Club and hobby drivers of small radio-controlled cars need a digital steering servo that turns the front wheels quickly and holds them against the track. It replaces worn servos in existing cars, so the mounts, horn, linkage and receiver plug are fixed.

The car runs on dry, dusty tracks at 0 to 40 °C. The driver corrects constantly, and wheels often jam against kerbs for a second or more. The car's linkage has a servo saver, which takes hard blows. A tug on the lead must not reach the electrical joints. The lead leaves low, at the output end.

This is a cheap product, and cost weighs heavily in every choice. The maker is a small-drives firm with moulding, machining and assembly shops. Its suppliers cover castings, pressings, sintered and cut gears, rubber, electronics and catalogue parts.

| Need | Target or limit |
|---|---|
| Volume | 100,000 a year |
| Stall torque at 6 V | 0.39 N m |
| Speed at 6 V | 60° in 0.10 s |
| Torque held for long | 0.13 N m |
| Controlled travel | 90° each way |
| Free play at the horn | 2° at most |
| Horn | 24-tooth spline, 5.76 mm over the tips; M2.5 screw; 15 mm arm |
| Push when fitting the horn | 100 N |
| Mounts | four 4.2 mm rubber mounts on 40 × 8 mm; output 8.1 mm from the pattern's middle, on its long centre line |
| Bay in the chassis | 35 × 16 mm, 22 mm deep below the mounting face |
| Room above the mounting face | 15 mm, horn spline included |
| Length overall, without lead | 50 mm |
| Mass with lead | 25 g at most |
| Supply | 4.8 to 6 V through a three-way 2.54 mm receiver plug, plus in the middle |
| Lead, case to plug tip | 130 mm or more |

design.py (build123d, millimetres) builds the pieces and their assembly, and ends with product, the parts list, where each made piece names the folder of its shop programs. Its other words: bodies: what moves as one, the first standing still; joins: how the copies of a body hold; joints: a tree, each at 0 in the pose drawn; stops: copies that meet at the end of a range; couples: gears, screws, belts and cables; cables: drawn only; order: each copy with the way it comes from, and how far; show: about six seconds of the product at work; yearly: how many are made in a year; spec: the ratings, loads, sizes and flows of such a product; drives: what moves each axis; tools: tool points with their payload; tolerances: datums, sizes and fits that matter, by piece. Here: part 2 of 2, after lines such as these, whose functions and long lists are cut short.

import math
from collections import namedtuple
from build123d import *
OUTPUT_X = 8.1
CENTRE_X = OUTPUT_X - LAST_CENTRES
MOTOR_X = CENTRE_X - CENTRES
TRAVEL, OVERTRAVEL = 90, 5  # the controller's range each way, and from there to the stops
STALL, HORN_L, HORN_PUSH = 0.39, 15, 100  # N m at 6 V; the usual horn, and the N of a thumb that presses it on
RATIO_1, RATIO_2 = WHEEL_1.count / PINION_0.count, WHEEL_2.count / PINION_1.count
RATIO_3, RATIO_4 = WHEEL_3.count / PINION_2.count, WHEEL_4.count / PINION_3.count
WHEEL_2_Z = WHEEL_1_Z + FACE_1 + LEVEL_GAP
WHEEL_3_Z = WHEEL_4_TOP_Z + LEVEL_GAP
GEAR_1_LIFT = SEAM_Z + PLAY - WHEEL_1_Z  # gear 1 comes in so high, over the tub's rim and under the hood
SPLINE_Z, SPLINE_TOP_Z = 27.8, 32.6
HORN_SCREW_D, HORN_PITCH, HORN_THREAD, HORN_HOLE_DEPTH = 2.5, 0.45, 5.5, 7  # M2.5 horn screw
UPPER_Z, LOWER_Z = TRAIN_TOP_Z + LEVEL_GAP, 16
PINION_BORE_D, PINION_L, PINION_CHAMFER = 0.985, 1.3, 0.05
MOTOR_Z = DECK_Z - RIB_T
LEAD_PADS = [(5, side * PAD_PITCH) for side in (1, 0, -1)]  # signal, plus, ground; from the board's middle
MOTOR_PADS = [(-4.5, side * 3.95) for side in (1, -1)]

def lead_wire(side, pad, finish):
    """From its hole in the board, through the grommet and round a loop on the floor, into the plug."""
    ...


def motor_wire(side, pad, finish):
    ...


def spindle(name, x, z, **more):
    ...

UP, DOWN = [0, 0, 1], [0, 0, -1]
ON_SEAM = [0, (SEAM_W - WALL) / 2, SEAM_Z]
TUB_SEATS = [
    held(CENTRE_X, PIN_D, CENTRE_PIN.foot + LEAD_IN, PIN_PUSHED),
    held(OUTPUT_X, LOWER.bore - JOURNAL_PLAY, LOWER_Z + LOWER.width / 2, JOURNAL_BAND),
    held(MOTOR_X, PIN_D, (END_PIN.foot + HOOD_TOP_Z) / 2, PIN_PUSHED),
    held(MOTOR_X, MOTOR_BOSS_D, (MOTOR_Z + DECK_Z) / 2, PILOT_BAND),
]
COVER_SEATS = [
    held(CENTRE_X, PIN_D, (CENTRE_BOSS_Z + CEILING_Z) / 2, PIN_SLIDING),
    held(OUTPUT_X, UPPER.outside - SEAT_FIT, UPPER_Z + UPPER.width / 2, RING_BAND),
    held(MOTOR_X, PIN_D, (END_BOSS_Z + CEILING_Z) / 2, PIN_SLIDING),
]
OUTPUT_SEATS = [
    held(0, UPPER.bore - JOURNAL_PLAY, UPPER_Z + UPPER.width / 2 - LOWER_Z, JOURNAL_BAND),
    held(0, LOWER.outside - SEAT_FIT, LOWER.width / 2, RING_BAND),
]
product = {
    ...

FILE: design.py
    "joins": [
        ["Motor pinion-1", "Motor rotor-1", "press"],  # the brass hub yields a little, and then holds six times the motor's stall torque or more
        ["Potentiometer-1", "Control board-1", "solder"],
        ["Label-1", "Cover-1", "glue"],  # self-adhesive
        # On crush ribs, with 0.1 of interference
        ["Lower bearing outer ring-1", "Output gear-1", "press"],
        ["Upper bearing outer ring-1", "Cover-1", "press"],
    ],
    "joints": [
        spindle("output", OUTPUT_X, UPPER_Z, range=[-TRAVEL, TRAVEL]),
        spindle("third gear", CENTRE_X, WHEEL_3_Z),
        spindle("second gear", MOTOR_X, WHEEL_3_Z),
        spindle("first gear", CENTRE_X, WHEEL_2_Z),
        spindle("rotor", MOTOR_X, MOTOR_Z),
    ],
    "stops": [{"joint": "output", "at": way * (TRAVEL + OVERTRAVEL), "between": ["Output gear-1", "Cover-1"]} for way in (-1, 1)],
    "couples": [
        {"follows": "third gear", "drive": "output", "ratio": -RATIO_4, "between": ["Third gear-1", "Output gear-1"]},
        {"follows": "second gear", "drive": "third gear", "ratio": -RATIO_3, "between": ["Second gear-1", "Third gear-1"]},
        {"follows": "first gear", "drive": "second gear", "ratio": -RATIO_2, "between": ["First gear-1", "Second gear-1"]},
        {"follows": "rotor", "drive": "first gear", "ratio": -RATIO_1, "between": ["Motor pinion-1", "First gear-1"]},
    ],
    # 203:1 at an efficiency of 0.71 to 0.8, less 3.2% lost in bridge and lead: 2.8 mN m give 0.39 to 0.44 N m at stall; a third can be held for long.
    # 26000 rpm, less 1.5% for the train's drag, give 126; with the rotor's run-up, 60 degrees take 0.095 s.
    "drives": [{"joint": "output", "by": ["Motor-1", "Motor rotor-1"], "rated": round(STALL / 3, 2), "peak": STALL, "speed": 756, "brake": False}],
    # 2.6 kg is the pull at stall on the user's horn of 15 mm, not a weight that it carries about
    "tools": [{"on": "Output gear-1", "at": [OUTPUT_X, HORN_L, SPLINE_TOP_Z], "payload_kg": 2.6}],
    # Rails: VBAT, 4.8 to 6 V and 1.4 A at stall, from the receiver by the red and orange wires of the lead (J1);
    #        +3V3, 5 mA, from the regulator U2, for the controller U1 and the potentiometer.
    # Signal: the receiver's pulse, by the yellow wire (J1), through 1k to U1.
    # Motor: on the bridge Q1 to Q4 (5 A), by two wires from J2. Potentiometer: on U1's converter, by its three legs in J3.
    # There is no brake, stop button or fuse: the drive stops with its supply or its pulses. U1's program closes the position loop,
    # keeps the output within its range and cuts the drive back in a stall.
    "cables": [
        *[lead_wire(*wire) for wire in zip((1, 0, -1), LEAD_PADS, ("#f7c81e plastic", "#e0304f plastic", "#e07a4a plastic"))],
        *[motor_wire(*wire) for wire in zip((1, -1), MOTOR_PADS, ("red plastic", "black plastic"))],
    ],
    "order": [
        {"group": "motor", "steps": [
            {"put": ["Motor-1", "Motor rotor-1"]},
            {"put": ["Motor pinion-1"], "from": UP, "travel": 5},
        ]},
        {"group": "output", "steps": [
            {"put": ["Output gear-1"]},
            {"put": ["Lower bearing inner ring-1", "Lower bearing outer ring-1"], "from": DOWN, "travel": 5},
        ]},
        {"group": "cover", "steps": [
            {"put": ["Cover-1"]},
            {"put": ["Upper bearing inner ring-1", "Upper bearing outer ring-1"], "from": DOWN, "travel": 14},
        ]},
        {"put": ["Tub-1"]},
        {"put": ["First gear-1"], "path": [[0, 0, GEAR_1_LIFT], [0, -15, 0]]},
        {"put": ["Centre pin-1", "End pin-1"], "from": UP, "travel": 10},
        {"put": ["@motor"], "from": DOWN, "travel": 18},
        {"put": ["Motor screw-1", "Motor screw-2"], "from": UP, "travel": 16},
        {"put": ["Potentiometer-1", "Potentiometer shaft-1"], "from": DOWN, "travel": 24},
        {"put": ["Potentiometer screw-1", "Potentiometer screw-2"], "from": DOWN, "travel": 15},
        {"put": ["Second gear-1"], "from": UP, "travel": 13},
        {"put": ["@output"], "from": UP, "travel": 13},  # with the potentiometer at mid travel
        {"put": ["Third gear-1"], "from": UP, "travel": 16},
        {"put": ["@cover"], "from": UP, "travel": 19},  # onto sealing grease on the tub's seam
        # Base up from here. The programmed board comes with its motor wires, lead, grommet and plug. It drops onto its ledges, the grommet
        # into the notch; then the potentiometer's legs and the motor's tabs are soldered through the open base.
        {"put": ["Control board-1", "Grommet-1", "Plug-1", "Plug contact-1", "Plug contact-2", "Plug contact-3"], "from": DOWN, "travel": 10},
        {"put": ["Base lid-1"], "from": DOWN, "travel": 8},  # onto sealing grease on its seam
        {"put": ["Case screw-1", "Case screw-2", "Case screw-3", "Case screw-4"], "from": DOWN, "travel": 25},
        {"put": ["Label-1"], "from": UP, "travel": 6},  # once the gap round the shaft is filled with sealing grease
    ],
    "show": [{"move": {"output": angle}, "seconds": seconds} for angle, seconds in ((45, 0.8), (-45, 1), (15, 0.6), (TRAVEL, 0.9), (-TRAVEL, 1.7), (0, 1))],
    # The seats that set the meshes are held closer than the rest of the mouldings, and are placed from the centre pin's.
    "tolerances": {
        "Tub": {"datums": [ON_SEAM, TUB_SEATS[0]["at"], TUB_SEATS[1]["at"]], "features": TUB_SEATS},
        "Cover": {"datums": [ON_SEAM, COVER_SEATS[0]["at"], COVER_SEATS[1]["at"]], "features": COVER_SEATS},
        "Output gear": {"features": OUTPUT_SEATS},
        "Motor pinion": {"features": [{"at": [0, PINION_BORE_D / 2, PINION_L / 2], "size": "H6"}]},
    },
    "spec": {
        "grams": 22,  # with the lead, which weighs about 2
        "volts": 6,
        "size": [None, None, SPLINE_TOP_Z],
        "mates": [["Output gear-1", f"M{HORN_SCREW_D}"]],
        "loads": [
            {"joint": "output", "newton_metres": STALL},
            {"on": "Output gear-1", "newtons": 1000 * STALL / HORN_L, "way": [0, 1, 0], "at": [OUTPUT_X, 0, SPLINE_TOP_Z]},
            {"on": "Output gear-1", "newtons": HORN_PUSH, "way": DOWN, "at": [OUTPUT_X, 0, SPLINE_TOP_Z]},
        ],
    },
}
